Several optics and device makers are asking us for a solid-source ECR plasma deposition system for 200 mm wafers (0.725 mm thick). They want stacks that alternate an aluminium and a silicon oxide or nitride without the wafer leaving vacuum. Thickness has to hold within 5% over the wafer, and the wafer has to go up to 250 °C. Flakes on the film are what costs these people money, so keep dirt off it, and touch the coated face only in its outer 5 mm. The coating chamber should get below 1e-4 Pa before a run and stay pumped while someone loads the next batch. At least ten wafers per load, and from there it runs by itself.

Operators load from the clean room; everything else stands in the service bay behind the wall. With its doors shut you have 1.8 m of width, 3.7 m of length and 2.5 m of height, and the floor takes 3 tonnes. Power racks and dry pumps stand elsewhere and aren't your job. They and the building give you the power for 1 kW of microwaves at 2.45 GHz, 1 kW of RF at 13.56 MHz, three-phase 200 V, air at 0.5 MPa, argon, oxygen and nitrogen, and 30 l/min of cooling water. Opening any door must cut the plasma power. If a wafer breaks on its way through, one person should get at it without lifting gear. Some customers will add a second coating chamber later, so leave a place for it.

We'd build about six a year. The market bears roughly €1.2 million, so I want each one built for under €500,000, bought parts included. Which processes and suppliers you use is up to you.

The designer's answer:

**What the brief loads onto the machine**

- Air pressure is the largest load. On a transfer lid sealed at 898 mm it is π/4 × 0.898² × 101 kPa = 64 kN.
- ECR at 2.45 GHz needs 87.5 mT.
- A black wafer at 250 °C radiates 2 × 0.0314 m² × 5.67e-8 × 523⁴ ≈ 270 W, so a 1,500 W heater has over five times that. How much of it reaches the wafer is to be tested.
- Six machines a year don't repay casting patterns or press tools. I use billet, plate, tube and folded sheet, and buy what the vacuum trade already sells.

**Three chambers in a row, wafer face down**

| Choice | Alternative | Why it loses |
|---|---|---|
| Lock, transfer chamber and coating chamber | Lock arm straight into the coating chamber | No port for a second coating chamber |
| Sources below, wafer face down | Sources above | Flakes fall on the film, and the coils hang overhead |
| Two sources tilted 30° | Two upright sources | Yokes 350 mm wide put each axis at least 175 mm off centre, 75 mm outside the wafer |
| Folding arm | Linear slide | 605 mm of open, lubricated rail in the wafer's path |
| Aluminium transfer lid | Stainless lid, equally stiff at 28 mm | About 150 kg instead of 72 kg for one person to open |

Two slit valves separate the chambers, so the coating chamber stays pumped during loading.

**Making 87.5 mT and keeping the windows clean**

Each source has two coils of 500 turns at 28 A. The copper foil is 68 × 0.1 mm and a mean turn is 0.83 m, so a coil has about 1.05 Ω and takes 0.8 kW cold. The bare windings give only about 74 mT midway between them. Steel yokes must supply the rest; I estimate 100 mT in the throat, still to be measured.

A quartz window straight behind the plasma would face the target and be coated. I split the wave in a waveguide loop and feed it through two opposed side windows. This takes the glass out of the target's direct sight, but barely: a line from the target's lower edge past the throat's edge ends on the waveguide's wall about 1 mm short of the window.

The target is a ring round the plasma's mouth, 125 mm in bore, bonded with indium to a water-cooled copper tube. One source carries aluminium, the other silicon, each behind a shutter. They run in turn, so one RF matcher with a changeover relay serves both, which also saves cost.

Each axis meets the wafer plane 17 mm from the centre. The stage spins at 20 rpm to even out the film.

**Reaching both chambers from one centre**

With two 220 mm links and a 535 mm hand, the wafer's centre moves from 535 − 220 = 315 mm to 535 + 440 × cos 29° = 920 mm. The lock needs 830 mm and the stage 920 mm. Folded, the blade's tip swings at about 423 mm inside a 440 mm radius.

Steel bands, 2:1 and 1:2, keep the hand straight, so one motor drives the reach. At rest, a band of 8 × 0.05 mm sees 30 N / 0.4 mm² = 75 MPa in tension and 193,000 × 0.05 / 36 = 268 MPa in bending, 343 MPa together. Spring-hard 301, which yields above 950 MPa, carries that at rest. The drive's pull, the notches at the pegs and the fatigue life are still to be worked out.

**One lift, used twice**

The cassette holds 12 wafers at 15 mm pitch. Bringing the lowest to the blade takes 11 × 15 + 8 = 173 mm; the elevator travels 185 mm. Stage and elevator share the same ball bushes, screw size, screw support, motor stool and 40 W brake motor. At 1,200 N and 25 mm/s the load takes 30 W. The cost aim decides this: one drive to buy and prove.

**Opening it up**

The 40 mm lid sags about 0.6 mm under vacuum, taken as a plain supported disc. At 30 mm it would sag 1.5 mm. Shut, the lid plate's moment is 72 × 9.81 × 0.53 ≈ 374 N m, and two 1,300 N gas springs at 126 mm return 328 N m. If one spring fails, the open lid could drop on whoever reaches in: at 60° the plate alone asks for 72 × 9.81 × 0.30 ≈ 212 N m, and the other spring returns about 1,300 × 0.09 = 117 N m. So it needs a prop that locks by itself and carries the whole lid. Slotted hinges let the lid settle level on its ring.

Vacuum holds the lock door shut with about 19 kN, so its two latches only bring it onto the seal.

**Pieces, materials and processes**

| Family | Material | Process, and what it asks |
|---|---|---|
| Transfer and lock chambers | 6061-T6 | Milled from billet; round corners in slits and pockets |
| Transfer lid | 6061-T6 | Turned, then drilled on the portal mill |
| Coating chamber | 304L, 30 mm plate | Flat walls, plasma-cut or sawn, welded inside; source seats and lid seat cut after welding |
| Source shells | 316L | Rolled or turned, then welded |
| Plasma liners, microwave windows | Quartz glass | Cut, edges ground |
| Yokes | S235 | Turned; flats, slots and threads cut in the welded pair |
| Waveguide loops | 6061-T6 | Milled halves, split mid-wall where no current crosses |
| Robot arms; blade | 6061-T6; alumina | Milled, open ribs; diamond-ground |
| Frames | S235 tube, mostly 60 × 60 × 6 mm | Sawn, welded, powder-coated; post caps faced after welding |
| Panels | 304 sheet, 2 to 3 mm | Laser-cut or punched, folded, polished |

Stainless suits the coating chamber because it meets oxygen plasma and heat, and it welds from flat plate. Turbo pumps, valves, gauges, feedthroughs, magnetrons, matcher, motors and most controls are bought. The coating chamber's 1,300 l/s pump holds 100 sccm (0.17 Pa m³/s) at about 0.13 Pa, before losses in its valve.

**Order of assembly**

1. Weld, coat and level both frames; lay the decks.
2. Mount the transfer chamber with its robot and pump, then its slit valves.
3. Add the welded coating chamber and its pump.
4. Bolt on the sources from below; fit the targets and shutters from above, then the coils and waveguides.
5. Fit gas, water and electrics, then lower in the lid with its stage.
6. Add the transfer lid, the load lock and the wall panel.
7. Wire, pipe, leak-test, teach the robot and close the cabinet.

**Check against the brief**

Two needs are missed, and both hold up the release. The transfer lid has no prop yet in the model that follows: its place, its catch and its strength have to be worked out. And changing a target takes more than 2.5 m of height, until the buyer grants the headroom or the stage is made to come out in parts.

| Target | Verdict |
|---|---|
| 200 mm wafers, at least ten, automatic | Met for the load: 12. The automatic run is to be tested |
| Two materials in one vacuum | Met: two sources |
| Thickness within 5% | To be tested |
| Wafer at 250 °C | To be tested |
| Touch only the outer 5 mm | Met: the cassette's shelves reach 3.5 mm in, and 3.5 + 1 = 4.5 mm if the wafer lies off centre. Shelves of 6 mm would reach 7 mm. Blade, stage and rests stay within 3.5 mm |
| Flakes kept off the film | To be tested by counting particles: the wafer stays face down, and a blasted liner holds stray coating |
| Below 1e-4 Pa | To be tested |
| Pumped while loading | Met: two slit valves |
| Clean-room loading | Met: lock door in the wall panel |
| 1.8 × 3.7 × 2.5 m | Met with the doors shut: 1.584 × 3.332 × 2.187 m. **Missed in height while a target is changed**: about 2.76 m, plus the hoist |
| 3 tonnes | Met: 2,600 kg on 13 feet |
| Microwave, RF, mains, air and gas supplies | Met for those listed: 1 kW magnetrons, a 1 kW matcher, 200 V gear, 0.5 MPa regulators and three gas inlets. The coils' 28 A and the turbo pumps' drives must come from the racks too: will the buyer provide them? |
| 30 l/min of water | To be tested: I estimate 3.4 to 4 l/min for each source line |
| Doors cut plasma power | To be tested with the power racks, which must drop out: lock door, transfer lid, service door and cabinet door are all switched. Screwed covers are not |
| Broken wafer, one person | **Missed at the transfer lid**: one failed spring lets it drop. The lift by hand is to be tested: the springs carry most of the lid. The coating chamber's small service door needs no hoist, but shards in the far source lie 640 + 160 = 800 mm inside it, beyond most arms: a long gripper must be added and tried |
| Second coating chamber | Partly met: two blanked ports, each with the slit valve's own six M8 threads. So a like chamber's stage lies 500 + 50 + 370 = 920 mm out, just where the arm ends; an adapter would set it past that. The chamber would stand beyond the 1.8 m of width: has the buyer floor for it? |
| Under €500,000 | Not costed: bought parts and shop hours are still to be priced and added up. Shared lift parts, like sources, one matcher and no casting tools serve it |

**Trade-offs, and what they leave open**

- The wafer droops an estimated 3.3 mm at full reach. The hand has only 5 mm below it in the coating chamber's slit before droop, and the blade has 5.5 mm in all under the lowest wafer, so teaching must be careful. The arm has no lift of its own, so teaching can't widen the slit's gap: as little as 5 − 3.3 = 1.7 mm is left for all tolerances. These must be added up before release; if they need more, the arm has to sit higher.
- Changing a target means hoisting out the stage. Its top must rise to about 2.76 m, plus the hoist, which is more than the 2.5 m given for the machine; the bay needs more headroom there. Does the buyer have it? If not, the stage must be made to come out in parts.
- The service box's lid gives an estimated 3 mm under a kneeling fitter.

design.py (build123d, millimetres) builds the pieces and their assembly, and ends with product, the parts list, where each made piece names the folder of its shop programs. Part 1 of 12:

FILE: design.py
"""Solid-source ECR plasma deposition system for 200 mm wafers: load lock, transfer chamber and a process chamber with two tilted sources."""
import math
from contextlib import contextmanager
from functools import cache, partial

from build123d import *


# ---- Stations of the wafer, on x = 0
WAFER_D, WAFER_T, WAFER_Z = 200, 0.725, 1120  # SEMI M1
POCKET_D, LEDGE_D, LEAD_IN = 201, 194, 1.5  # the wafer lies face down on its outer 3 mm
LOCK_Y, TRANSFER_Y, PROCESS_Y = 170, 1000, 1920

# ---- Seals, sheet, tube and standard faces
CORD, GROOVE_W, GROOVE_DEEP = 5, 6.5, 3.8  # FKM, squeezed 24 %
DOVETAIL_MOUTH, DOVETAIL_FLOOR, DOVETAIL_ENTRY = 4.4, 8.8, 9
SHEET, TUBE, TUBE_WALL = 2, 60, 6
DRAWN_COLLAR = {2: 1.6, 3: 1.5}  # a tapped collar's height for each thickness of sheet
TIGHT, SNUG, EASY = 0.01, 0.005, 0.005  # on the radius of a pressed seat, of a small bearing's journal, and off that of a sliding one
DOWEL_SEAT, BELT_PITCH, BELT_TAKE_UP = 5.97, 5, 6  # each belt's motor slides in slots
GLASS_GAP, VENT = 0.2, 2  # glass floats on its O-ring; blind threads in the vacuum are vented
PITCH = {3: 0.5, 4: 0.7, 5: 0.8, 6: 1, 8: 1.25, 10: 1.5, 12: 1.75, 16: 2, 22: 1.5}
CLEAR = {3: 3.4, 4: 4.5, 5: 5.5, 6: 6.6, 8: 9, 10: 11, 12: 13.5}
CAP_HEAD = {3: (5.5, 2.5), 4: (7, 3), 5: (8.5, 4), 6: (10, 5), 8: (13, 6), 10: (16, 8), 12: (18, 10)}  # diameter, key
BUTTON_HEAD = {4: (7.6, 2.2, 2.5), 5: (9.5, 2.75, 3), 6: (10.5, 3.3, 4), 8: (14, 4.4, 5)}  # diameter, height, key
HEXAGON = {4: (7, 2.8, 3.2), 6: (10, 4, 5.2), 8: (13, 5.3, 6.8), 10: (16, 6.4, 8.4), 12: (18, 7.5, 10.8), 16: (24, 10, 14.8)}  # flats, head, nut
ISO_F = {100: (165, 12, 102, 145, 8, 8), 200: (285, 16, 213, 260, 12, 10), 250: (335, 16, 261, 310, 12, 10)}  # outside, thickness, recess, bolt circle, bolts, thread
ISO_RECESS, RING_WEB, ISO_TAP = 4.5, 3.9, {100: 17, 200: 19, 250: 19}
KF = {25: (40, 28, 26.2, 50), 40: (55, 44.5, 41.2, 65)}  # outside, tube, recess, axis to face of an angle valve
KF_BORE = 24
STUB_FOOT, STUB_SHORT, STUB_LONG = 8, 50, 170
SLIT, SLIT_PORT, SLIT_SEAL = (222, 32, 6), (248, 50, 14), (262, 72, 28)  # slit 200 low in the valves, slit 200 in the walls, widened for its round corners: width, height, corner
SLIT_VALVE_W, SLIT_VALVE_T, SLIT_VALVE_UP, SLIT_VALVE_DOWN, SLIT_STROKE = 440, 50, 56, 93, 42
SLIT_BOLTS = [(x, z) for x in (-205, 205) for z in (-36, 0, 36)]
TURBO = {100: (350, 200, 130, 93, 7400), 200: (820, 400, 250, 153, 30800), 250: (1300, 420, 290, 173, 38600)}  # l/s, length, foot, axis to the backing flange, grams
PENDULUM = {100: (70, 9700, 1200), 200: (80, 22000, 4500), 250: (100, 29000, 6700)}  # face to face, grams of body and gate
PENDULUM_SWING, NECK_L, NECK_WALL, BACKING = 60, 94, 6, {100: 25, 200: 40, 250: 40}
SIGHT = {"small": (34, 56, 8, 80, 28, 68, 6), "large": (72, 98, 10, 130, 55, 114, 8), "door": (130, 156, 15, 190, 24, 174, 8)}  # bore, glass, its thickness, ring, its height, bolt circle, screws
FOOT_D, FOOT_PAD, FOOT_THREAD = 80, (100, 60, 25), 22
UP, DOWN, LEFT, RIGHT, FRONT, BACK = (0, 0, 1), (0, 0, -1), (-1, 0, 0), (1, 0, 0), (0, -1, 0), (0, 1, 0)
MIDDLE = [(0, 0)]


def sin(angle):
    return math.sin(math.radians(angle))


def cos(angle):
    return math.cos(math.radians(angle))


def tan(angle):
    return math.tan(math.radians(angle))


def polar(r, angle, centre=(0, 0)):
    return centre[0] + r * cos(angle), centre[1] + r * sin(angle)


def circle_of(n, d, start=None, centre=(0, 0)):
    """A bolt circle; without a start angle the holes straddle the +x axis."""
    return [polar(d / 2, (180 / n if start is None else start) + 360 * k / n, centre) for k in range(n)]


def grid(us, vs):
    return [(u, v) for u in us for v in vs]


def both(half, centre=0):
    return centre - half, centre + half


# ---- Stand of the transfer chamber and the load lock
STAND_Z, STAND_HALF, STAND_FRONT, STAND_KNEE, STAND_REAR = 200, 480, 630, 1230, 1470
STAND_REAR_HALF = STAND_HALF - (STAND_REAR - STAND_KNEE)
STAND_CROSS_Y = (925, 1140)  # front sides of the cross beams
NOSE_HALF, NOSE_FRONT, NOSE_CROSS_Y = 290, 42, (42, 270)
POST_SECTION, POST_CAP, POST_TOP, POST_BOLTS = (60, 100), (90, 170, 20), 980, grid([0], both(70))
STAND_POSTS = [(-440, 980, 0), (440, 980, 0), (0, 1415, 90)]  # x, y, turn of the cap
LOCK_POST_X, TABLE_Z, TABLE_Y = 200, (860, 880), (8, 335)
TABLE_BOLTS = grid(both(140), (40, 305))
DECK_T, DECK_INSET = 2, 14
DECK_SCREWS = {"front": grid(both(300), (STAND_FRONT + 14, STAND_CROSS_Y[0] + 12)), "middle": grid(both(300), (STAND_CROSS_Y[0] + 48, STAND_CROSS_Y[1] + 12)),
               "rear": grid([0], [1250]) + grid(both(150), [STAND_REAR - 30]), "nose": grid(both(NOSE_HALF - TUBE / 2), (450, 600))}
DECK_JOINTS, DECK_GAP = (955, 1212), 16
DECK_PLUGS = grid(both(450), (775, 840, 1110, 1170))
FLOOR_DUCTS = [(-435, 679, 0, 800, (60, 740)), (-408, 707, 90, 205, (40, 165))]  # x, y, turn, length, screws
DUCT_SCREWS = [polar(s, turn, (x, y)) for x, y, turn, _, holes in FLOOR_DUCTS for s in holes]
CABLE_HOLE = (230, 85, 20, (-222, 810))
PANEL_RAIL, PANEL_RAIL_Z, RAIL_BEVEL = (40, 20), (183, 755), 3
DUCT, DUCT_PITCH = (50, 60), 20
MANIFOLD_X, MANIFOLD_Y, MANIFOLD_PLATE = -182, 1085, (186, 135, 40)
IO_BOX_Y, IO_BOX_Z, IO_BOX_DEEP, IO_BOX_X = (50, 415), (204, 810), 62, -LOCK_POST_X - TUBE / 2
IO_BOX_SCREWS, IO_COVER_SCREWS, IO_COVER_SCREW = grid([y + TUBE / 2 for y in NOSE_CROSS_Y], (300, 700)), [0], 12
IO_COVER_PLAY = 0.5  # all round the box, for the folds and the powder coat

# ---- Transfer chamber, about its axis on the wafer plane
TRANSFER_HALF, FACE_HALF, NECK_END, TRANSFER_BORE = 500, 250, 605, 880
TRANSFER_BOTTOM, TRANSFER_FLOOR, TRANSFER_TOP = -120, -90, 80
LID_D, LID_T, LID_BEVEL, LID_SEAL, LID_OPEN = 920, 40, 2, 898, 60
BLANK, BLANK_BEVEL, BLANK_Z, BLANK_BOLTS = (390, 160, 18), 3, -5, grid(both(175), (-66, -22, 22, 66))
WINDOW_Z, WINDOW_FRAME, WINDOW_GLASS, WINDOW_SEAL, WINDOW_PORT = 7, (250, 104, 6), (220, 78, 26, 10), (208, 66, 22), (196, 54, 16)
WINDOW_SCREWS = grid((-86, 0, 86), both(45)) + grid(both(117), both(22))
NECK_SIGHT, NECK_SIGHT_DEEP, ROBOT_HOLE = (-550, 5), 150, 77  # the hole passes the turret's head
HEATER_CHANNELS, CHANNEL_W = [(336, -4, -62), (40, -150, 24), (40, 148, 24)], 6  # for a bake-out heater: length and place on the window's face
LID_SIGHTS = [("large", -300, 30), ("small", -65, 85), ("small", -140, -150), ("small", -140, -320)]
SIGHT_GUARDS = [(-110, 116, 180), (-215, -350, 260)]  # x, y, the way to the foot
SIGHT_GUARD, SIGHT_GUARD_SCREWS = (90, 25, 20), grid([12], both(32))  # length, height, foot
HANDLE_R, HANDLE_ANGLES, HANDLE_SPAN, HANDLE_H = 428, (177, 213), 110, 68
GUIDE_R, GUIDE_ANGLES, GUIDE_D, GUIDE_H, GUIDE_GRIP = 474, (172, 211), 26, 75, 35
LID_HINGE, TOWER_EYE, LID_EYE = (-530, 140), (-550, 270), (160, 175)  # y, z
TOWER_HALF, EYE_HALF, LID_ARM_X, LID_ARM_W, PIVOT_SEAT = 54, 16, 64, 19.6, 44
LID_ROLLER, LID_FLOAT = (12, 20, 19), (-0.3, 2)  # bore, outside, width; the lid's play downward and upward at its hinge
TOWER_BOLTS, LID_ARM_BOLTS, LUG_BOLTS = grid(both(37), (-588, -564)), (-420, -380, -340), both(34, LID_EYE[0])
TRANSFER_PUMP = (228, 222)
TRANSFER_PORTS = [("Vacuum gauge", -208, -200, 0), ("Vent valve", -240, -10, 180), ("Roughing valve", 230, -240, 0)]

# ---- Robot, heights from the wafer plane
LINK, HAND_REACH, FOLDED, STRETCHED = 220, 535, 120, 29  # the upper arm's angles to the line of reach
SHOULDER_PULLEY, ELBOW_PULLEY, BAND_W, BAND_T, BAND_PEG, TRACK_H, TRACK_RIM = 72, 36, 8, 0.05, 3, 17, 0.8
BAND_LEVEL, BAND_TRACKS = 4.2, {"Elbow": -19, "Wrist": -24}  # a band's two runs lie that far over and under the middle of their track; its foot, from the arm's roof
BAND_SHOE, BAND_LAP, TURNBUCKLE = 180 - (FOLDED - STRETCHED) / 2, 45, (24, 6, 4)  # the shoe's angle with the arm folded; each run laps that far past the middle of the small pulley
BAND_ENDS = {side: STRETCHED - FOLDED - side * BAND_LAP for side in (1, -1)}
UPPER_ARM_Z, FOREARM_Z, ARM_ROOF, HAND_Z = (-86, -58), (-56, -24), 8, (-9, -3)
HUB_D, HUB_SCREWS, PIN_SEAT, PULLEY_HUB, RELIEF, HAND_RECESS = 38, circle_of(4, 30), 4, 20, 0.25, 2
ARM_RIB_GAP, UPPER_ARM_RIB, FOREARM_RIB = 5, (28, 202), (18, 192)  # a rib between the band's two runs: its gap to them, and its ends
ARM_WAIST = both(48, LINK / 2)  # here the roof is no wider than the rib
BLADE_W, BLADE_T, BLADE_ROOT, BLADE_SCREWS = 60, 4.5, 230, [(245, 0), *grid([275], both(16))]
CAN_D, CAN_OFFSET, CAN_TURN, CAN_Z, CAN_SCREWS = 240, 69, -26, (-735, -122), (65, 115)
CAN_T, CAN_SEAM = 1.5, 0.25  # the seam in degrees
ROBOT_BASE_T, ROBOT_BASE_BORE, ROBOT_SEAL, ROBOT_BOLTS, ROBOT_BOLT_GRIP = 34, 50, 85, circle_of(4, 206, 45, (CAN_OFFSET, 0)), 21.5
REGISTER_D, REGISTER_H, REGISTER_PLAY = 76, 4, 0.02  # it centres the housing's bearings on the seal in the base
HOUSING_D, HOUSING_WAIST, HOUSING_FLANGE, HOUSING_Z, HOUSING_SCREWS = 96, 73, 20, (-270, -150), circle_of(4, 83, 45)
TURN_SPAN, TURRET_END, TURRET_TOP, TURRET_SPACER = 105, -318, UPPER_ARM_Z[0] + 13, 13
MOTOR_PLATE_T, MOTOR_PILLARS = 10, grid([0], both(56))
BEARINGS = {6008: (40, 49, 68, 15), 6802: (15, 17.9, 24, 5), 6804: (20, 23.8, 32, 7)}  # bore, inner ring, outside, width
ROBOT_MOTOR_BOLTS, ARM_BEARING_SEAT, ARM_BORE, TURRET_BORE = circle_of(4, 70), BEARINGS[6802][2] - 2 * SNUG, 22, 22
TURN_MOTOR_BOLTS, TURN_MOTOR_FLANGE = circle_of(4, 76, 0), (88, 12)
TURRET_SEAL, REACH_SEAL = (40, 49, 62, 22), (20, 23.8, 30, 21)  # bore, sleeve, outside, width
REACH_SEAL_Z = TURRET_TOP - BEARINGS[6804][3] - REACH_SEAL[3]

# ---- Ball-screw lift, used under the load lock and over the process chamber. Its origin is on the screw, on the drive plate's inner face
ROD_D, RODS, LIFT_PLATE_T, LEAD = 20, grid(both(85), [0]), 20, 5
BUSH_D, NUT_D, SUPPORT_D, BELLOWS_PORT = 32, 28, 36, 32
BUSH_L, BUSH_FLANGE_T, BUSH_GRIP, BUSH_SCREWS = 80, 8, 2.9, grid(both(18), both(12))
NUT_SCREWS, SUPPORT_SCREWS, SUPPORT_FLANGE_T, ROD_RELIEF = circle_of(4, 38), circle_of(4, 44), 10, 3
STOOL_W, STOOL_H, STOOL_GRIP, STOOL_SCREWS, LIFT_MOTOR_BOLTS, GEARHEAD_H, COLLAR_T = 120, 92, 30, grid(both(50), both(50)), circle_of(4, 94), 75, 12
BELLOWS_D, BELLOWS_BORE, BELLOWS_FLANGE, BELLOWS_FLANGE_T, BELLOWS_SEAL, BELLOWS_SCREWS = 59, 39, 100, 10, 56, circle_of(4, 84)

# ---- Load lock, about the cassette's axis on the wafer plane
LOCK_HALF, LOCK_FRONT, LOCK_BOTTOM, LOCK_TOP, LOCK_WALL = 185, -165, -240, 375, 35
LOCK_REAR, LOCK_MID = TRANSFER_Y - NECK_END - SLIT_VALVE_T - LOCK_Y, (LOCK_BOTTOM + LOCK_TOP) / 2
LOCK_ROOM, LOCK_SEAL, LOCK_EAR_T = (300, 545, 30), (326, 571, 43), 25
LOCK_PUMP_Z, LOCK_RAIL_SCREWS = 200, grid(both(120), [-145])
DOOR_H, DOOR_T, SKIN_T, PANE_T, PANE_CORNER, DOOR_OPEN = 610, 22, 3, 8, 30, 90
DOOR_WINDOWS, DOOR_WINDOW_W = {"upper": (178, 240), "lower": (242, -70)}, 54  # length, height of the middle
SKIN_SCREWS = grid((-140, 0, 140), (355, -218)) + grid((-106, -72, 72, 106), [115])
LATCH_X, LATCH_Z, LATCH_L, LATCH_TURN, LATCH_PIN, LATCH_WASHER, KEEPER_SCREWS = 168, 95, 125, 90, (9, 22), 0.6, grid((-45, -65), [8])
HINGE_OUT, HINGE_AHEAD, LOCK_HINGE_Z = 47, 37, (275, -130)  # from the chamber's side and from its sealing face
HINGE_ARM_SCREWS, HINGE_BLOCK_SCREWS = grid((-130, -104), both(34)), grid([62], both(25))
DOOR_FLOAT, HINGE_BORE = 0.9, 12.3  # the vented door stands that far off its face, and squeezes its seal by 0.3
DOOR_SWITCH_Z, MAGNET_X, MAGNET_GAP = -168, -168, 3
DOOR_MAGNET = MAGNET_X, DOOR_SWITCH_Z
SLOTS, SLOT_PITCH, TOP_SLOT, COMB_X, COMB_Z = 12, 15, -8, (96.5, 101, 113), (-183, 15)  # the shelves reach 3.5 under the wafer, 4.5 if it lies off centre
COMB_SCREWS, CASSETTE_PINS, CASSETTE_PLATE_T, PLATFORM_T = grid(both(107), both(30)), grid(both(70), [0]), 8, 10
BACK_STOP_D, BACK_STOP_SEAT = 8, 4  # two rods, against which the wafers are pushed
BACK_STOPS = [polar((WAFER_D + BACK_STOP_D) / 2 + 0.1, angle) for angle in both(35, 270)]
MAPPING_SLOT = 12  # through the comb, for the sensor's beam
PLATFORM_Z = COMB_Z[0] - CASSETTE_PLATE_T - PLATFORM_T
ELEVATOR_TRAVEL, ELEVATOR_OFFSET, ELEVATOR_ROD_L, ELEVATOR_STUD, ELEVATOR_CARRIAGE = 185, 85, 335, 20, 35
ELEVATOR_PLATE, CARRIAGE_REAR = (210, 124), 32
ELEVATOR_FOOT = LOCK_BOTTOM - ELEVATOR_ROD_L + ELEVATOR_CARRIAGE + LIFT_PLATE_T

# ---- Wall panel; x from its middle, heights from the floor
PANEL_X, PANEL_W, PANEL_Z, PANEL_DEEP, REVEAL_DEEP = 38, 950, (5, 1800), 25, 76
OPENING_HALF, OPENING_TOP, COVER_TOP, COVER_SCREW_X, COVER_PULL_Z = 241, 1508, 815, 178, 610
REVEAL_SCREWS = grid([REVEAL_DEEP + 10], (LOCK_BOTTOM + 20, LOCK_TOP - 20))
PULL, PULL_CUTOUT, PULL_STUDS = (140, 72), (108, 52, 4), grid(both(62), [0])
TOWER_AT, TOWER_W, TOWER_DEEP, TOWER_SCREWS = (-356, 1560), 64, 80, grid([0], (18, 205))
TOWER_TIERS = [("foot", 34, "white"), ("clear lamp", 38, "#b8bcbc"), ("green lamp", 39, "#0c6a38"), ("amber lamp", 39, "#b85a10"), ("red lamp", 39, "#801418"), ("cap", 34, "white")]
STOP_AT, BUTTONS_AT, STOP_PLATE = (-356, 1032), grid([-356], (1108, 1157)), (92, 210, (-356, 1077))
BUZZER_AT, DISPLAY_AT, DISPLAY_PLATE = (69, 1654), (171, 1654), (214, 116, (127, 1654))
DEVICE_HOLE, LEGEND_T = 22.3, 1.5

# ---- Process chamber, about the stage's axis on the wafer plane
WALL, CHAMBER_HALF, CHAMBER_LEFT, CHAMBER_BOTTOM, CHAMBER_TOP, KEEL, TILT = 30, 300, -640, -110, 280, -310, 30
INSIDE_HALF, KNEE = CHAMBER_HALF - WALL, (CHAMBER_BOTTOM - KEEL) / tan(TILT)
END_WALL = [(CHAMBER_LEFT, CHAMBER_BOTTOM), (-KNEE, CHAMBER_BOTTOM, 25), (0, KEEL), (KNEE, CHAMBER_BOTTOM, 25), (KNEE + WALL, CHAMBER_BOTTOM), (KNEE + WALL, CHAMBER_TOP), (CHAMBER_LEFT, CHAMBER_TOP)]
BEARERS, BEARER_BOLTS, BEARER_ACCESS, LEDGE_END = (-530, 448), both(200), 20, 470
PORT_FACE = TRANSFER_Y + TRANSFER_HALF + SLIT_VALVE_T - PROCESS_Y
PUMP_Z, PUMP_NECK, PORT_FLANGE_T, SERVICE_DOOR_T = 90, 160, 25, 25
TOP_HOLE, TOP_SEAL, PROCESS_LID_X, PROCESS_LID_HALF, PROCESS_LID_T = 420, 450, (-265, 368), 275, 30
ROOF_HOLE, ROOF_HOLE_X, PROCESS_LID_D = 744, 28, 732  # lid and stage are hoisted out through the cabinet's roof
PROCESS_LID_BOLTS, EYE_BOLTS = grid([-235], both(215)) + grid((-60, 240), both(252)), [(-200, 0), (60, 210), (280, -235)]
PROCESS_PORTS = [("Vacuum gauge", -470, -150, 0), ("Vent valve", -470, 0, 180), ("Roughing valve", -470, 150, 90)]
SERVICE_AT, SERVICE_PORT, SERVICE_SEAL = (-40, 20), (360, 180, 30), (386, 206, 43)  # y, z
SERVICE_DOOR_Y, SERVICE_DOOR_H, SERVICE_HINGE_Z, SERVICE_SIGHT, SERVICE_KNOB = (-295, 240), 240, (-45, 85), (50, 8), (212, 20)
HOOD_Y, HOOD_Z, HOOD_DEEP, HOOD_HOLE, HOOD_POSTS, STAND_OFF = (-275, 180), (-106, 142), 62, 170, [(-255, 20), (160, -70), (160, 110)], 93
INNER_PANEL_POSTS, SERVICE_SWITCH_X, ROUGHING_PIPE_L = grid((-294, -60, 107, 340), [148]), 100, 230
REST_X, REST_Z, REST_W = 235, -18, 10  # narrow, as the fingers stand in the sources' sight of the wafer
REST_PRONGS, REST_FORK = (26, 32), (108, 140)  # a prong's two sides, from the finger's middle line; where it bends, and where it leaves the stem
SCREEN_HOLE, SCREEN_PITCH, SCREEN_FIELD = 4, 6, 118
LINER_D, LINER_H, LINER_SCREWS = 400, 218, circle_of(3, 260, 90)

# ---- Stage, drawn at the height of coating
STAGE_Z, STAGE_TRAVEL, STAGE_LOAD = 30, 55, -42
CLAW_R, CLAW_ANGLES, CLAW_HALF, STAGE_DISC_Z, STAGE_DISC_SCREWS, HEATER_SCREWS = 168, range(45, 360, 90), 23, (95, 101), circle_of(3, 46, 30), circle_of(3, 160, 90)
LIFT_AT, STAGE_ROD_L, STAGE_STUD, STAGE_CARRIAGE = (185, -80), 435, 17, 265
LID_TOP = CHAMBER_TOP + PROCESS_LID_T
CARRIAGE_TOP = LID_TOP + STAGE_ROD_L - STAGE_CARRIAGE
COLUMN_AT, COLUMN, COLUMN_PLATE, COLUMN_SCREWS = (312, -130), (60, 80), (60, 126, 12), grid([0], both(52))
SPIN_SPAN, SPIN_TURN, PILLAR_H, BRIDGE_T, STEM_SEAT, STEM_DEEP = 305, -61, 100, 10, 14, 32
STEM_PLAY, STEM_LEAD_IN, DRIVE_PIN, DRIVE_PINS = 0.1, (0.7, 2), (2, 4), 20  # the lead-in's width and depth; a pin's diameter and length; their circle
PILLARS, SPIN_MOTOR_BOLTS, SLIP_RING_SCREWS = grid((-45, SPIN_SPAN - 60), both(41)), circle_of(4, 90, 0), circle_of(3, 70, 105)
BRIDGE_HALF, GUARD_T, GUARD_GAP, GUARD_SCREWS, HOME_Z, HOME_LUG = 60, 3, 9, grid(both(130), [-BRIDGE_T / 2]), 61, 27  # the home sensor's height is from the carriage
CARRIAGE_RIGHT, STAGE_LIMIT_Y, LIMIT_BRACKET, LIMIT_BRACKET_SCREWS = 222, 5, (44, 30, 4), grid([18], both(11))  # width, foot, thickness

# ---- ECR source: origin on its axis on the chamber's outside, z toward the wafer, x up the slope
SOURCE_X, SOURCE_HOLE, SOURCE_SEAL, SOURCE_FLANGE, SOURCE_FLANGE_T, SOURCE_BOLTS = 160, 230, 248, 300, 18, circle_of(6, 280)
SOURCE_GRIP, PLASMA_BORE, PLASMA_TUBE, JACKET, PLASMA_END = 10, 150, 158, (170, 176), -120
QUARTZ_LINER_D, QUARTZ_LINER_T, QUARTZ_MOUTH, RISER, RISER_GAP = 148, 3, 100, (4.5, 5.5), 3
QUARTZ_END_PLAY = 2.5  # under the lower shield, which must never bear on the liner
TARGET_BORE, TARGET_D, TARGET_Z, BACKING_D, INSULATOR_T, SHIELD_D, SHIELD_SCREWS = 125, 137, (30, 70), 176, 17, 190, circle_of(3, 212, 0)
INSULATOR, COLLAR, DARK_SPACE = (TARGET_D - 4, BACKING_D + 4), (TARGET_BORE, TARGET_BORE + 4), 2.2
TARGET_BOND, LEAD_COVER_W, LEAD_GAP = 0.2, 25, 2.5  # the indium's thickness; no plasma burns in the gap round the leads
SPIGOT_D, SPIGOT_H, SPIGOT_PLAY = 145, 2, 0.2  # the backing tube's ends stand in steps of the insulators, with room to grow warm
TARGET_SPRING, TARGET_SPRING_H = (162, 180, 0.8, 6), 3  # bore, outside, thickness, waves; its fitted height
SHIELD_FLANGE, SHIELD_SEAT = 224, TARGET_Z[1] + INSULATOR_T + TARGET_SPRING_H
WR340, GUIDE_WALL, GUIDE_FLANGE, GUIDE_SCREWS = (86.36, 43.18), 2.03, (144, 74, 10), grid(both(64), both(22))
GUIDE_GASKET, GASKET_CORD, GASKET_GROOVE = (115, 67, 14.5), 2.4, (3.2, 1.9)  # round the window's pocket; the groove's width and depth
GUIDE = WR340[0] + 2 * GUIDE_WALL, WR340[1] + 2 * GUIDE_WALL
CPR340, CPR340_HOLES = (138.2, 95.3, 10), grid((-34.1, 0, 34.1), both(38.1)) + grid(both(59.5), both(17))
BLOCK_HALF, QUARTZ, QUARTZ_SEAT, QUARTZ_SEAL = 60, (109, 61, 12, 6), 53.7, (98, 53, 10)
LOOP_HALF, LOOP_Z, STEM_Z, LINE_Z = 212, (-167, -347), -400, 330  # the line's height is from the floor
LOOP_WALL, LOOP_BEND, LOOP_FILLET, TEE_WEDGE = 3, 45, 8.5, (25, 2)  # the bends' middle radius; the wedge's height and crest. The whole loop has a VSWR of about 1.1
MITRE = 6  # from the middle of the line's corner to the flat that matches it
YOKE_D, YOKE_BORE, YOKE_H, YOKE_T, COIL_GAP, COOLER_T = 350, 200, 98, 10, 78, 8
YOKE_MOUTH, YOKE_POST, YOKE_EYES = 280, (30, 60), circle_of(3, 300)  # open between the coils, so that the field doesn't dip at the windows
YOKE_SCREWS, YOKE_POSTS, YOKE_SLOT = circle_of(3, YOKE_D - YOKE_T), grid(both(157), [0]), (44, 2 * YOKE_H - 4 * YOKE_T, 5)
COIL_TURNS, COIL_STRIP, COIL_AMPS = 500, (68, 0.1), 28  # a pair gives about 100 mT in the throat, which falls to the 87.5 of resonance in the plasma tube
TRUNNION_Y, TRUNNION_Z, TILT_CLAMP, COIL_TILT, HANGER_SCREWS = (173, 189), -55, 53, 3, grid(both(40), [220])
SHUTTER_AT, SHUTTER_Z, SHUTTER_D, SHUTTER_SWING, SHUTTER_FLAT = (120, 200), 100, 160, 45, 5
SHUTTER_ANGLE = 180 + math.degrees(math.atan2(SHUTTER_AT[1], SHUTTER_AT[0]))
RF_R, RF_ANGLE, LEAD_END, NIPPLE_END = 233, -59, -40, 70
FEEDTHROUGH_D, FEEDTHROUGH_T, FEEDTHROUGH_SEAL, FEEDTHROUGH_SCREWS = 62, 8, 34, circle_of(4, 50)
TARGET_LEADS = {"inlet": (RF_R - 6, 42), "outlet": (RF_R + 6, 58)}  # radius of the drop, height at the target
LEAD_BEND, SHIELD_SLOT = 12, (16, 2 * TARGET_LEADS["outlet"][1] + 16, 8)  # the inlet's bend ends over the floor, so that both tubes pass its hole 3 clear
GAS_PORT, GAS_STEM_L, WATER_PORTS, WATER_TUBE, WATER_WALL, WATER_TUBE_L = (-60, 0), 190, circle_of(2, 164, 168), 8, 1, 208
WATER_SOCKET = 4  # how deep the jacket's tubes stand in the end plate
GAS_STEM_SEAT, GAS_STEM_WAY = 6.1, 7  # the stem's holes in the end plate and the window block: it runs unbroken across their joint, which is open to the air
COOLER_R, COOLER_TUBE, COOLER_WALL, COOLER_TAILS, COOLER_GAP, COIL_LEADS, COIL_TIE = 132, 6, 1, (205, 12), 25, 135, 158
TUNER_L, TUNER_NECK, ISOLATOR_AT, MAGNETRON_CASE = 300, 62, 80, (210, 440)
MAGNETRON_FEET, MAGNETRON_FOOT_T = grid(both(96), [410]), 4
JACK, JACK_GAP, WIDE_WASHER = (14, 22, 9), 3, (22, 2)  # hollow levelling feet: bore, outside, height; they take up 3 in height and 4 sideways

# ---- Frame and cabinet of the process module; x and y of the whole machine, heights from the floor
CABINET_X, CABINET_Y, CABINET_TOP, BASE_Z = (-680, 480), both(400, PROCESS_Y), 1720, 220
SKIRT_Z, WAIST_Z = BASE_Z - TUBE, WAFER_Z + CHAMBER_BOTTOM
BOX_LEFT, BOX_Y, BOX_TOP, BOX_FLOOR_T = -980, (2280, 3190), 810, 6
FRAME_X, FRAME_Y = (CABINET_X[0] + SHEET, CABINET_X[1] - SHEET), (CABINET_Y[0] + SHEET, BOX_Y[1] - SHEET)
BASE_CROSS_Y = (FRAME_Y[0], 1870, BOX_Y[0] - TUBE, 2830, FRAME_Y[1] - TUBE)  # front sides
FRAME_POST_X, FRAME_POST_Y = (FRAME_X[0] + TUBE / 2, *BEARERS), (FRAME_Y[0] + TUBE / 2, BOX_Y[0] - TUBE / 2)
FRAME_FEET = {0: (-170, 360), 1: (-520,), 2: (-520, 360), 4: (-520, 360)}  # x of the feet under each cross beam
RETURN, RETURN_SCREW, SKIRT_SCREW_Z, SIDE_PULL = 28, 16, (262, 930), (1915, 605)
APRON_X, APRON_PROUD, GRAB_RAIL_X, GRAB_RAIL_Z = (-622, 422), 16, (-630, -90), 986
SIDE_GAP, CORNER_GAP, GATE_GAP = (2196, 1285), (-640, 1295), (-363, 1315)  # upper corners of the openings for the service door, its hinges and the slit valve
UPPER_SCREW_Z, ROOF_SCREW_Z = (1335, 1520), CABINET_TOP - 17
ROOF_FRONT_SCREWS, ROOF_REAR_SCREWS, ROOF_SIDE_SCREWS, FOOT_FLANGE_SCREWS = (CABINET_X[0] + RETURN_SCREW, *range(-377, -150, 111)), both(60), range(-10, 200, 95), both(340)
DOOR_SCREWS, PANEL_POST = grid([CABINET_X[1] - RETURN_SCREW], (UPPER_SCREW_Z[1], ROOF_SCREW_Z)), (ROOF_FRONT_SCREWS[1], UPPER_SCREW_Z[0])
SIDE_PORT, SIDE_PORT_AT = 50, (2255, 1345)  # for the hose of a leak detector
ROOF_EYE, ROOF_EYES = 8, grid((-645, 445), (-375, 0, 375)) + grid([-385], (0, 375))  # for an exhaust hood
CABINET_HINGE_X, CABINET_HINGE_Z, CABINET_OPEN, CABINET_PULL, LEAF_SCREWS = -74, (1372, 1665), 70, (203, 1533), grid([12], both(20))
FRONT_T, LIP = 3, 20  # the door and its panel bear the hinges' stop: heavier sheet, with returns
BUMP_X, BUMP_Z, BUMP_DEEP, CABINET_SWITCH_Z = (-563, -420), (1218, 1458), 40, 1480
REAR_STOP_AT = (-590, 1450)  # on the left rear panel, between the service door and the service box
BOX_SCREW_Y, BOX_SCREW_Z = both(380), (300, 740)
LID_CHANNEL, LID_CHANNELS = (40, 35), (2345, 2665, 2985)  # under the box's lid, on which a fitter kneels: width, depth; y
MATCHER_AT, MATCHER, MATCHER_FEET = (0, 2540), (340, 400, 200), grid(both(182), both(170))

# ---- Gas, water and electrics in the service box
BOX_FLOOR_Z = BASE_Z + BOX_FLOOR_T
GAS_LINE, GAS_WALL = 6, 0.7  # the metric tube whose bore meets that of a quarter-inch weld end
GAS_TUBE, GAS_BORE, FACE_SEAL, FEMALE_L, MALE_L, GAS_BEND = 6.35, 4.57, (14.29, 1.411), 20, 30, 15  # face seal 1/4, 9/16-18
GAS_GASKET = 5.6, 11.9, 0.7
GAS_X, GAS_STICKS, GAS_INLET_Y, GAS_VALVE_L, MFC_L, MFC_AXIS, MFC_SCREWS = -710, (-50, 0, 50), 3200, 70, 124, 12.7, [(-9, -34.5), (9, 34.5)]  # argon, oxygen, nitrogen; MFC foot
GAS_PANEL, GAS_PANEL_SCREWS, HEADER = (180, 200, 40), grid(both(104), [0]), (130, 20)
GAS_CROSS_Y, GAS_LOW = {"left": 2350, "right": 2400}, -392
GAS_CLAMPS = [("left", GAS_X + GAS_STICKS[0], 2450, 0), ("left", -420, GAS_CROSS_Y["left"], 90), ("right", -580, GAS_CROSS_Y["right"], 270),
              ("right", 235, GAS_CROSS_Y["right"], 90)]  # line, x, y, the way from the post to the line
GAS_POST_D, GAS_CLAMP, GAS_CLAMP_REACH = 25, (26, 16, 11), 9  # the clamp's length, width, height; from its screw to the line
WATER_AT, WATER_BLOCK, WATER_GALLERIES, WATER_BRANCHES, WATER_SCREWS = (390, 3035), (90, 290, 40), both(25), (-105, -35, 35, 105), grid([0], both(70))
WATER_GRIP, G14, G12, GALLERY_Z, WATER_HOSE, NIPPLE_BORE, N_JACK = 39, (13.16, 1.337), (20.96, 1.814), 16, 10, 5, 15.88
PLATE_AT, PLATE, PLATE_SCREWS, RAIL_L, RAIL_Z, RAIL_SCREWS = (-120, 2900), (800, 520, 50, 3), grid((-340, 0, 340), [30]), 740, (150, 380), grid(both(355), [0])
FUSES = {"reach drive": (89, 6.3), "turn drive": (77, 6.3), "spin drive": (65, 6.3), "controller": (53, 3.15), "safety relay": (41, 2), "heat limiter": (29, 2),
         "interface board": (-17, 3.15)}  # each 24 V branch: its place on the terminal strip, and amps
SPLASH_X, SPLASH_Y, SPLASH_H, SPLASH_FOOT, SPLASH_SCREWS = 240, (2914, 3180), 475, 26, grid([-15], (3020, 3150))
INLET_X, INLET_PLATE, INLET_FEET, INLET_Z = -335, (470, 190, 44, 3), grid(both(140), [28]), 105
INLET_SOCKETS, MAIN_SWITCH_X, RF_INLET_X, INLET_SCREWS = (-35, 25, 85, 145, -185), -105, 200, grid([0], both(38))
RF_INLET_Z, HV_INLETS, HV_THREAD, HV_BACK = 62, grid([RF_INLET_X], (148, 106)), 20, 44  # each magnetron has a socket of its own, over the RF inlet

# ---- Ways of cables and hoses, in the machine's axes
EARTH_SCREWS, TRIM = grid(range(-198, -253, -18), [STAND_CROSS_Y[0] + 12]), (7, 1.5)  # the edge trim's lip and wall
COIL_AT, COIL_R, COIL_MOUNT = (-152, 900, 425), 92, 205  # the robot's spare cable; the angle of its tie on the robot's cover
BRIDGE_SLOT, BRIDGE_W, MOUNT_W, MOUNT_H = (10, 4.5), 10, 25, 6  # for cable ties
TIE_HOLE, TIE_HOLE_PITCH, BRIDGE_TIE, COLUMN_TIE_Z, POST_TIE_Z, BEARER_TIE_Y = 7, 16, (120, 40, 0), 1600, (380, 720), 1960
BEAM_TIES, BEAM_SIDE_TIE = {"coils": (-110, 0), "RF": (90, 90)}, (190, -16)  # on top: x, turn; behind: x, z from the top
DECK_BRIDGES = {"nose": (-130, 585, 90), "nose air": (200, 520, 90), "manifold": (-335, 1010, 90), "front air": (-60, 1000, 0),
                "air corner": (200, 830, 90), "supply": (215, 915, 90), "rear air": (-10, 1030, 0), "rear": (-150, 1290, 0)}  # x, y, the bundle's heading
GROMMET, GROMMET_X, TOP_GROMMETS, REAR_GROMMETS = (28, 23), IO_BOX_X - 24, {"panel": 110, "lid": 370}, {"deck": 305, "trunk": 250}  # hole, bore
BOX_BRIDGES = {"panel": (110, 720, 90), "lid": (370, 720, 90), "deck": (360, 370, 90), "trunk": (330, 250, 0)}  # y, z, heading
LOCK_DUCT_Z, LOCK_DUCT_L, LOCK_DUCT_SCREWS, LOCK_DUCT_GAPS = 970, 500, (45, 445), [(1, 80, 140)]
CABLE_BAR, BAR_INSET, STAND_BAR_X, FRAME_BAR_X, CROSS_BAR_Z, MAST_AT = (20, 6), 40, -45, -260, 740, (180, BOX_Y[0] - 10)
PROCESS_MANIFOLD = (40, 580)  # x, z on the mounting plate's front
FLOOR_GROMMET, FLOOR_GROMMETS, PLATE_EARTH = (50, 42), {"trunk": (-480, 2985), "water": (280, 3080), "pumps": (-150, 3095)}, (-400, 290)
FLOOR_BRIDGES = {"feed rear": (-130, 3040, 0), "feed middle": (-20, 3040, 0), "feed front": (90, 3040, 0), "coils rear": (-558, 2960, 90), "coils middle": (-520, 2700, 90),
                 "coils front": (-490, 2380, 90)}  # x, y, heading
FLOOR_BRIDGES |= {f"tuner {hand} {y}": (x, y, 90) for hand, x in zip(("left", "right"), both(214)) for y in (2680, 2460)}
DISTRIBUTORS = {"air": (294, 2975), "nitrogen": (294, 3020)}  # the works' lines come up through the service box's floor
DISTRIBUTOR_H, DISTRIBUTOR_PORTS, SUPPLY_HOSE, REGULATOR_L = 36, (-18, 0, 18), 6, 52
SUPPLY_BAR_X, DECK_GROMMETS = 120, {"right": (165, 1060), "left": (-388, 1075), "pump": (250, 1030)}  # their way to the handler
PUMP_BARS_X, GLAND, GLAND_AT, PUMP_CABLE = (200, 0), (20.2, 28), (-230, 3080), 9  # under stand and frame; the gland's hole and height
LOOM_Z, MAINS_Z, CONTROL_Z, MICROWAVE_Z, COAX_Z, GAS_AIR_Z, WATER_Z = 486, 262, 725, 440, 320, 545, 690  # the looms on the mounting plate
PLATE_BRIDGES = {"terminals": (-380, LOOM_Z, 0), "drives": (-250, LOOM_Z, 0), "stage": (10, LOOM_Z, 0), "edge": (245, LOOM_Z + 25, -20)}  # x, z, heading
LOOMS = {"mains": (MAINS_Z, (130, -40, -120, -205)), "control": (CONTROL_Z, (-470, -370, -270, -140, -10)), "flow": (CONTROL_Z, [220]),
         "microwave": (MICROWAVE_Z, (-480, -340, -200, -70, 60, 190)), "coax": (COAX_Z, (-460, -330, -200)), "gas": (GAS_AIR_Z, (-260, -375, -490)),
         "water": (WATER_Z, (220, 85, -55, -190))}  # height, and x of each tie in turn
FRAME_TIES = (2660, 2540, 2420, 2305, 2160, 2060, 1960, 1830, 1720)  # between the cross beams
PLATE_BRIDGES |= {f"{name} {x}": (x, z, 0) for name, (z, xs) in LOOMS.items() for x in xs}
SENSOR_THREAD, LID_SWITCH_ANGLE, LID_SWITCH, LID_SWITCH_SCREWS = (12, 1), 256, (26, 36, 13), grid([0], both(11))
LIMIT_BAR, LIMIT_X, LIMIT_SCREWS, LIMIT_GAP = (32, 6), -25, grid(both(8), [-LIFT_PLATE_T / 2]), 2
OVERRUN = 3  # a carriage's edge passes its sensor's axis that far before the stop
LIMITS = {"lower": ELEVATOR_CARRIAGE + OVERRUN, "upper": ELEVATOR_CARRIAGE + LIFT_PLATE_T + ELEVATOR_TRAVEL - OVERRUN}
STAGE_LIMITS = {"lower": STAGE_ROD_L - STAGE_CARRIAGE - LIFT_PLATE_T - STAGE_TRAVEL + OVERRUN, "upper": STAGE_ROD_L - STAGE_CARRIAGE - OVERRUN}
LIMIT_NOSE = ELEVATOR_PLATE[1] / 2 + LIMIT_BAR[1] - CARRIAGE_REAR - LIMIT_GAP
LOCK_EYES, MANIFOLD_SCREWS, HOSE, PUSH_IN = grid(both(150), [70]), grid(both(76), [0]), 4, (9, 10)  # threads for lifting eyes; a push-in port's diameter and height
AIR_PORTS = dict(zip(["lock gate open", "lock gate shut", "lock pump open", "lock pump shut", "lock roughing", "lock backing", "transfer roughing", "transfer backing",
                      "transfer pump open", "transfer pump shut", "process gate open", "process gate shut"], grid(range(-24, 57, 16), both(22))))

# ---- Interface board, about its middle as seen with the cover off
BOARD, BOARD_CORNER, BOARD_AT, BOARD_SCREWS, BOARD_SPACER, POLE = (130, 270, 1.6), 3, (240, 530), grid(both(58), both(122)) + grid(both(48), [0]), 8, 3.81
POWERED = ("+24V", "GND")
SOCKET_ROWS = {  # for each edge, by the angle at which it looks out: its plugs and the nets of their pins
    0: {"door switch": ("+24V", "DOOR_SHUT", "+24V", "LIFT_ENABLE"), "stop button": ("STOP_1A", "STOP_1B", "STOP_2A", "STOP_2B"),
        "vent button": ("+24V", "VENT_KEY", "VENT_LAMP"), "pump button": ("+24V", "PUMP_KEY", "PUMP_LAMP"), "cassette sensor": (*POWERED, "WAFER_IN_LOCK"),
        "lock pump": ("+24V", "LOCK_PUMP_SHUT", "LOCK_PUMP_OPEN"), "lock vent": ("LOCK_SEALED", "LOCK_VENT"), "lock gauge": (*POWERED, "LOCK_PRESSURE", "GND"),
        "display": (*POWERED, "BUS_A", "BUS_B"), "buzzer": ("+24V", "BUZZER"), "tower": ("+24V", "RED", "AMBER", "GREEN", "WHITE")},
    180: {"rear sensor": (*POWERED, "WAFER_AT_REAR"), "front sensor": (*POWERED, "WAFER_AT_FRONT"), "lid switch": (*POWERED, "LID_SHUT", "ROBOT_ENABLE"),
          "lock gate": (*POWERED, "LOCK_SHUT", "LOCK_OPEN"), "upper limit": (*POWERED, "LIFT_UP"), "lower limit": (*POWERED, "LIFT_DOWN"),
          "process gate": (*POWERED, "PROCESS_SHUT", "PROCESS_OPEN"), "transfer pump": ("+24V", "TRANSFER_PUMP_SHUT", "TRANSFER_PUMP_OPEN"), "transfer vent": ("TRANSFER_SEALED", "TRANSFER_VENT"),
          "transfer gauge": (*POWERED, "TRANSFER_PRESSURE", "GND"), "air manifold": ("+24V", *(f"VALVE_{k}" for k in range(1, 9)), "AIR_OK")},
    270: {"safety": ("STOP_1A", "STOP_1B", "STOP_2A", "STOP_2B", "LIFT_ENABLE", "ROBOT_ENABLE"), "bus": ("BUS_A", "BUS_B", "GND"), "supply": ("+24V_IN", "GND")}}


def socket_places():
    """For each plug: reference, nets, the middle of its mouth and its angle. A row runs anticlockwise, centred on its edge."""
    places = {}
    for angle, row in SOCKET_ROWS.items():
        widths = [POLE * (len(nets) + 1.25) for nets in row.values()]
        for k, (name, nets) in enumerate(row.items()):
            along_edge = sum(widths[:k]) + (widths[k] - sum(widths)) / 2
            places[name] = f"J{len(places) + 1}", nets, polar(along_edge, angle + 90, polar(BOARD[angle % 180 > 0] / 2, angle)), angle
    return places


BOARD_SOCKETS = socket_places()

# ======== Features. "on" is the axis along which w0 and w1 count (X: sketch in y, z; Y: in x, z; Z: in x, y), or a face's frame.
CUT = Mode.SUBTRACT


def facing(angle, x=0, y=0, z=0):
    """The frame of an upright face: z looks out at that angle in plan, y is up."""
    return Pos(x, y, z) * Rot(0, 0, angle + 90) * Rot(90, 0, 0)


def flipped(x=0, y=0, z=0):
    return Pos(x, y, z) * Rot(180, 0, 0)


def pull(sketch, w0, w1, on, mode):
    named = isinstance(on, str)
    plane = {"X": Plane.YZ, "Y": Plane.XZ, "Z": Plane.XY}[on] if named else Plane(on)
    start = -max(w0, w1) if named and on == "Y" else min(w0, w1)
    extrude(plane.offset(start) * sketch, amount=abs(w1 - w0), dir=plane.z_dir, mode=mode)


def disc(d, w0, w1, at=MIDDLE, on="Z", mode=Mode.ADD):
    with BuildSketch() as sketch, Locations(*at):
        Circle(d / 2)
    pull(sketch.sketch, w0, w1, on, mode)


def pad(w, h, r, w0, w1, at=MIDDLE, on="Z", mode=Mode.ADD):
    with BuildSketch() as sketch, Locations(*at):
        if 2 * r >= min(w, h):
            SlotOverall(max(w, h), min(w, h), rotation=90 * (h > w))
        elif r:
            RectangleRounded(w, h, r)
        else:
            Rectangle(w, h)
    pull(sketch.sketch, w0, w1, on, mode)


def outline(corners):
    """A sketch through corners (u, v) or (u, v, radius)."""
    with BuildSketch() as sketch:
        with BuildLine():
            Polyline(*[c[:2] for c in corners], close=True)
        make_face()
        for u, v, r in (c for c in corners if len(c) == 3):
            fillet(sketch.vertices().sort_by_distance((u, v, 0))[0], r)
    return sketch.sketch


def prism(corners, w0, w1, on="Z", mode=Mode.ADD):
    pull(outline(corners), w0, w1, on, mode)


def block(xs, ys, zs, mode=Mode.ADD):
    with Locations((min(xs), min(ys), min(zs))):
        Box(*(abs(b - a) for a, b in (xs, ys, zs)), align=Align.MIN, mode=mode)


def hexagon(flats, w0, w1, on="Z", mode=Mode.ADD):
    prism(circle_of(6, flats / cos(30), 0), w0, w1, on, mode)


def turned(corners, mode=Mode.ADD):
    revolve(Plane.XZ * outline(corners), Axis.Z, mode=mode)


hole, pocket, notch = partial(disc, mode=CUT), partial(pad, mode=CUT), partial(block, mode=CUT)


def tap(d, mouth, end, at=MIDDLE, on="Z"):
    """A blind thread, drilled three pitches deeper."""
    hole(d, mouth, end, at, on)
    hole(round(d - PITCH[d], 1), end, end + math.copysign(3 * PITCH[d], end - mouth), at, on)


def counterbore(d, mouth, far, at=MIDDLE, on="Z", deep=None):
    hole(CLEAR[d], mouth, far, at, on)
    hole(CAP_HEAD[d][0] + 1, mouth, mouth + math.copysign(deep or d + 0.5, far - mouth), at, on)


def sheet_thread(d, mouth, into, at, on="Z", t=SHEET):
    """A thread in a collar that is drawn out of the sheet's far side; into is +1 or -1 along the axis."""
    end = mouth + into * (t + DRAWN_COLLAR[t])
    disc(d + t, mouth, end, at, on)
    hole(d, mouth, end, at, on)


def return_threads(edges, at, on):
    """M4 collars that point inward from two opposite returns of a panel."""
    for mouth, into in zip(edges, (1, -1)):
        sheet_thread(4, mouth, into, at, on)


def take_up(d, z0, z1, at):
    """A hole that is drawn out along x, to tighten a belt."""
    pocket(d + BELT_TAKE_UP, d, d / 2, z0, z1, at)


def groove(size, face, into, at=(0, 0), on="Z", section=(GROOVE_W, GROOVE_DEEP)):
    """An O-ring groove; size is its middle line, a diameter or (width, height, corner); into is +1 or -1 along the axis."""
    wide, deep = section
    with BuildSketch() as sketch, Locations(at):
        for grow, mode in ((wide, Mode.ADD), (-wide, CUT)):
            if isinstance(size, tuple):
                RectangleRounded(size[0] + grow, size[1] + grow, size[2] + grow / 2, mode=mode)
            else:
                Circle((size + grow) / 2, mode=mode)
    pull(sketch.sketch, face, face + into * deep, on, CUT)


def dovetail(size, face):
    """A groove that keeps the O-ring of a door, in the face that looks along the frame's z."""
    walls = []
    for side in (1, -1):
        with BuildSketch(Plane(face)) as mouth:
            RectangleRounded(size[0] + side * DOVETAIL_MOUTH, size[1] + side * DOVETAIL_MOUTH, size[2] + side * DOVETAIL_MOUTH / 2)
        with BuildSketch(Plane(face).offset(-GROOVE_DEEP)) as floor:
            RectangleRounded(size[0] + side * DOVETAIL_FLOOR, size[1] + side * DOVETAIL_FLOOR, size[2] + side * DOVETAIL_FLOOR / 2)
        walls.append(loft([mouth.sketch, floor.sketch], ruled=True, mode=Mode.PRIVATE))
    add(walls[0] - walls[1], mode=CUT)
    hole(DOVETAIL_ENTRY, -GROOVE_DEEP, 0, [(0, size[1] / 2)], face)  # where the cutter goes in and the ring is picked out

def fold(path, w0, w1, on="Z", t=SHEET):
    """Folded sheet, inside radius one thickness. The metal lies to the left of the path."""
    points = [Vector(p) for p in path]
    ways = [(b - a).normalized() for a, b in zip(points, points[1:])]
    near, far = [], []
    for point, a, b in zip(points, ways[:1] + ways, ways + ways[-1:]):
        other = point + Vector(-a.Y - b.Y, a.X + b.X) * (t / (1 + a.dot(b)))
        turn = a.cross(b).Z
        radii = ((), ()) if abs(turn) < 1e-6 else ((2 * t,), (t,)) if turn > 0 else ((t,), (2 * t,))
        near.append((point.X, point.Y, *radii[0]))
        far.append((other.X, other.Y, *radii[1]))
    prism(near + far[::-1], w0, w1, on)


def pan(xs, ys, deep, sides="LRBT", t=SHEET):
    """A panel with its face on z = 0 and returns toward -z on the named sides: left, right, bottom, top."""
    def section(span, low, high):
        return [(span[1], -deep)] * high + [(span[1], 0), (span[0], 0)] + [(span[0], -deep)] * low

    def between(span, low, high):
        return span[0] + (2 * t + 0.5) * low, span[1] - (2 * t + 0.5) * high

    across, along = ("L" in sides, "R" in sides), ("B" in sides, "T" in sides)
    fold(section(xs, *across), *between(ys, *along), "Y", t)
    fold(section(ys, *along), *between(xs, *across), "X", t)


def beam(length, mitres=(0, 0), w=TUBE, h=TUBE):
    """Hollow section from x = 0 along x, its outer side on y = 0 and its top on z = 0; mitres shorten the inner side."""
    pad(w, h, TUBE_WALL + 2, 0, length, [(w / 2, -h / 2)], "X")
    pocket(w - 2 * TUBE_WALL, h - 2 * TUBE_WALL, 2, 0, length, [(w / 2, -h / 2)], "X")
    if any(mitres):
        prism([(-tan(mitres[0]), -1), (length + tan(mitres[1]), -1), (length - (w + 1) * tan(mitres[1]), w + 1), ((w + 1) * tan(mitres[0]), w + 1)], -h - 1, 1, mode=Mode.INTERSECT)


def post(height, w=TUBE, h=TUBE):
    pad(w, h, TUBE_WALL + 2, 0, height)
    pocket(w - 2 * TUBE_WALL, h - 2 * TUBE_WALL, 2, 0, height)


def rounded(points, radius):
    with BuildLine(mode=Mode.PRIVATE) as way:
        FilletPolyline(*points, radius=radius)
    return way.wire()


def bent(way, d, wall=0):
    """Rod or tube along its middle line."""
    with BuildSketch(Plane(way @ 0, z_dir=way % 0)) as section:
        Circle(d / 2)
        if wall:
            Circle(d / 2 - wall, mode=CUT)
    sweep(section.sketch, way)


def stud(d, length):
    """A thread that points down from z = 0, with its relief and lead-in."""
    root, relief = round(d / 2 - 0.75 * PITCH[d], 1), 2 * PITCH[d]
    turned([(0, -length), (root, -length), (d / 2, d / 2 - root - length), (d / 2, -relief), (root, -relief), (root, 0), (0, 0)])


def tie_bridge(frame, w0, w1):
    """Two slots for a cable tie; the bundle runs along the frame's x."""
    pocket(*BRIDGE_SLOT, BRIDGE_SLOT[1] / 2, w0, w1, grid([0], both((BRIDGE_W + BRIDGE_SLOT[1]) / 2)), frame)


def tie_holes(x, y, turn):
    """Where a cable tie passes a plate or a tube's wall, at both sides of its bundle."""
    return [polar(TIE_HOLE_PITCH / 2, turn + side, (x, y)) for side in both(90)]


def push_in(mouth):
    """An air port whose mouth lies on the frame."""
    disc(PUSH_IN[0], -PUSH_IN[1], 0, on=mouth)
    hole(HOSE, -PUSH_IN[1], 0, on=mouth)


def outlet(mouth, d=8, length=10):
    """A round socket or a cable's sleeve that ends on the frame."""
    disc(d, -length, 0, on=mouth)


def water_port(mouth):
    outlet(mouth, 17)
    hole(NIPPLE_BORE, -10, 0, on=mouth)


def along(x, y, z, angle=0):
    return Pos(x, y, z) * Rot(0, 0, angle)


def kf_flange(frame, length, size=25):
    """A KF flange whose face lies on the frame and looks along its z, with its tube behind it."""
    (d, tube, recess, _), bore = KF[size], size - 1
    section = outline([(bore / 2, -length), (tube / 2, -length), (tube / 2, -3 - (d - tube) / 2 * tan(15)), (d / 2, -3), (d / 2, 0), (recess / 2, 0), (recess / 2, -2.5), (bore / 2, -2.5)])
    revolve(frame * (Plane.XZ * section), Axis.Z.located(frame))


def iso_bolts(size, centre=(0, 0)):
    return circle_of(ISO_F[size][4], ISO_F[size][3], centre=centre)


def iso_face(size, face, into, deep, at=(0, 0), on="Z", tapped=False):
    """Bore, recess and bolt holes of an ISO-F face."""
    _, thick, recess, _, _, thread = ISO_F[size]
    hole(recess - 2, face, face + into * deep, [at], on)
    hole(recess, face, face + into * ISO_RECESS, [at], on)
    if tapped:
        tap(thread, face, face + into * ISO_TAP[size], iso_bolts(size, at), on)
    else:
        hole(CLEAR[thread], face, face + into * thick, iso_bolts(size, at), on)


# ======== The list of pieces
PIECES, MAKERS = {}, {}
STEEL, STAINLESS, VACUUM_STEEL, ALUMINIUM = "mild steel S235", "stainless steel 304", "stainless steel 304L", "aluminium 6061-T6"
IVORY = "#dcdcd0 paint"


def enter(name, maker, **entry):
    if name not in PIECES:
        PIECES[name], MAKERS[name] = entry, cache(maker)
    return name


def title(maker):
    return maker.__name__.removeprefix("make_").replace("_", " ").capitalize()


def made(material, finish=None, **more):
    def listed(maker):
        look = finish or {STEEL: IVORY, ALUMINIUM: "aluminium"}.get(material, "stainless")
        enter(title(maker), maker, folder=maker.__name__.removeprefix("make_"), material=material, finish=look, **more)
        return maker
    return listed


def bought(what, material, finish, grams, **more):
    def listed(maker):
        enter(title(maker), maker, bought=what, material=material, finish=finish, grams=grams, **more)
        return maker
    return listed


def threads(d, w0, w1, at=MIDDLE, male=False, pitch=None, on="Z"):
    def point(u, v, w):
        return {"X": [w, u, v], "Y": [u, w, v], "Z": [u, v, w]}[on]

    return [{"male": male, "d": d, "pitch": pitch or PITCH[d], "from": point(u, v, w0), "to": point(u, v, w1)} for u, v in at]


# ======== Standard parts
def make_screw(standard, d, length):
    with BuildPart() as screw:
        disc(d, -length, 0)
        if standard == "ISO4762":
            disc(CAP_HEAD[d][0], 0, d)
            hexagon(CAP_HEAD[d][1], 0.45 * d, d, mode=CUT)
        elif standard == "ISO7380":
            across, high, key = BUTTON_HEAD[d]
            turned([(0, 0), (across / 2, 0), (across / 2, 0.15 * high), (0.3 * across, high, high), (0, high)])
            hexagon(key, 0.3 * high, high, mode=CUT)
        elif standard == "ISO4017":
            hexagon(HEXAGON[d][0], 0, HEXAGON[d][1])
        else:
            hexagon(d / 2, -d / 2, 0, mode=CUT)
    return screw.part


def screw(kind, standard, d, length):
    return enter(f"{kind} M{d}x{length}", partial(make_screw, standard, d, length), bought=f"{standard} M{d}x{length}", material=STAINLESS, finish="stainless")
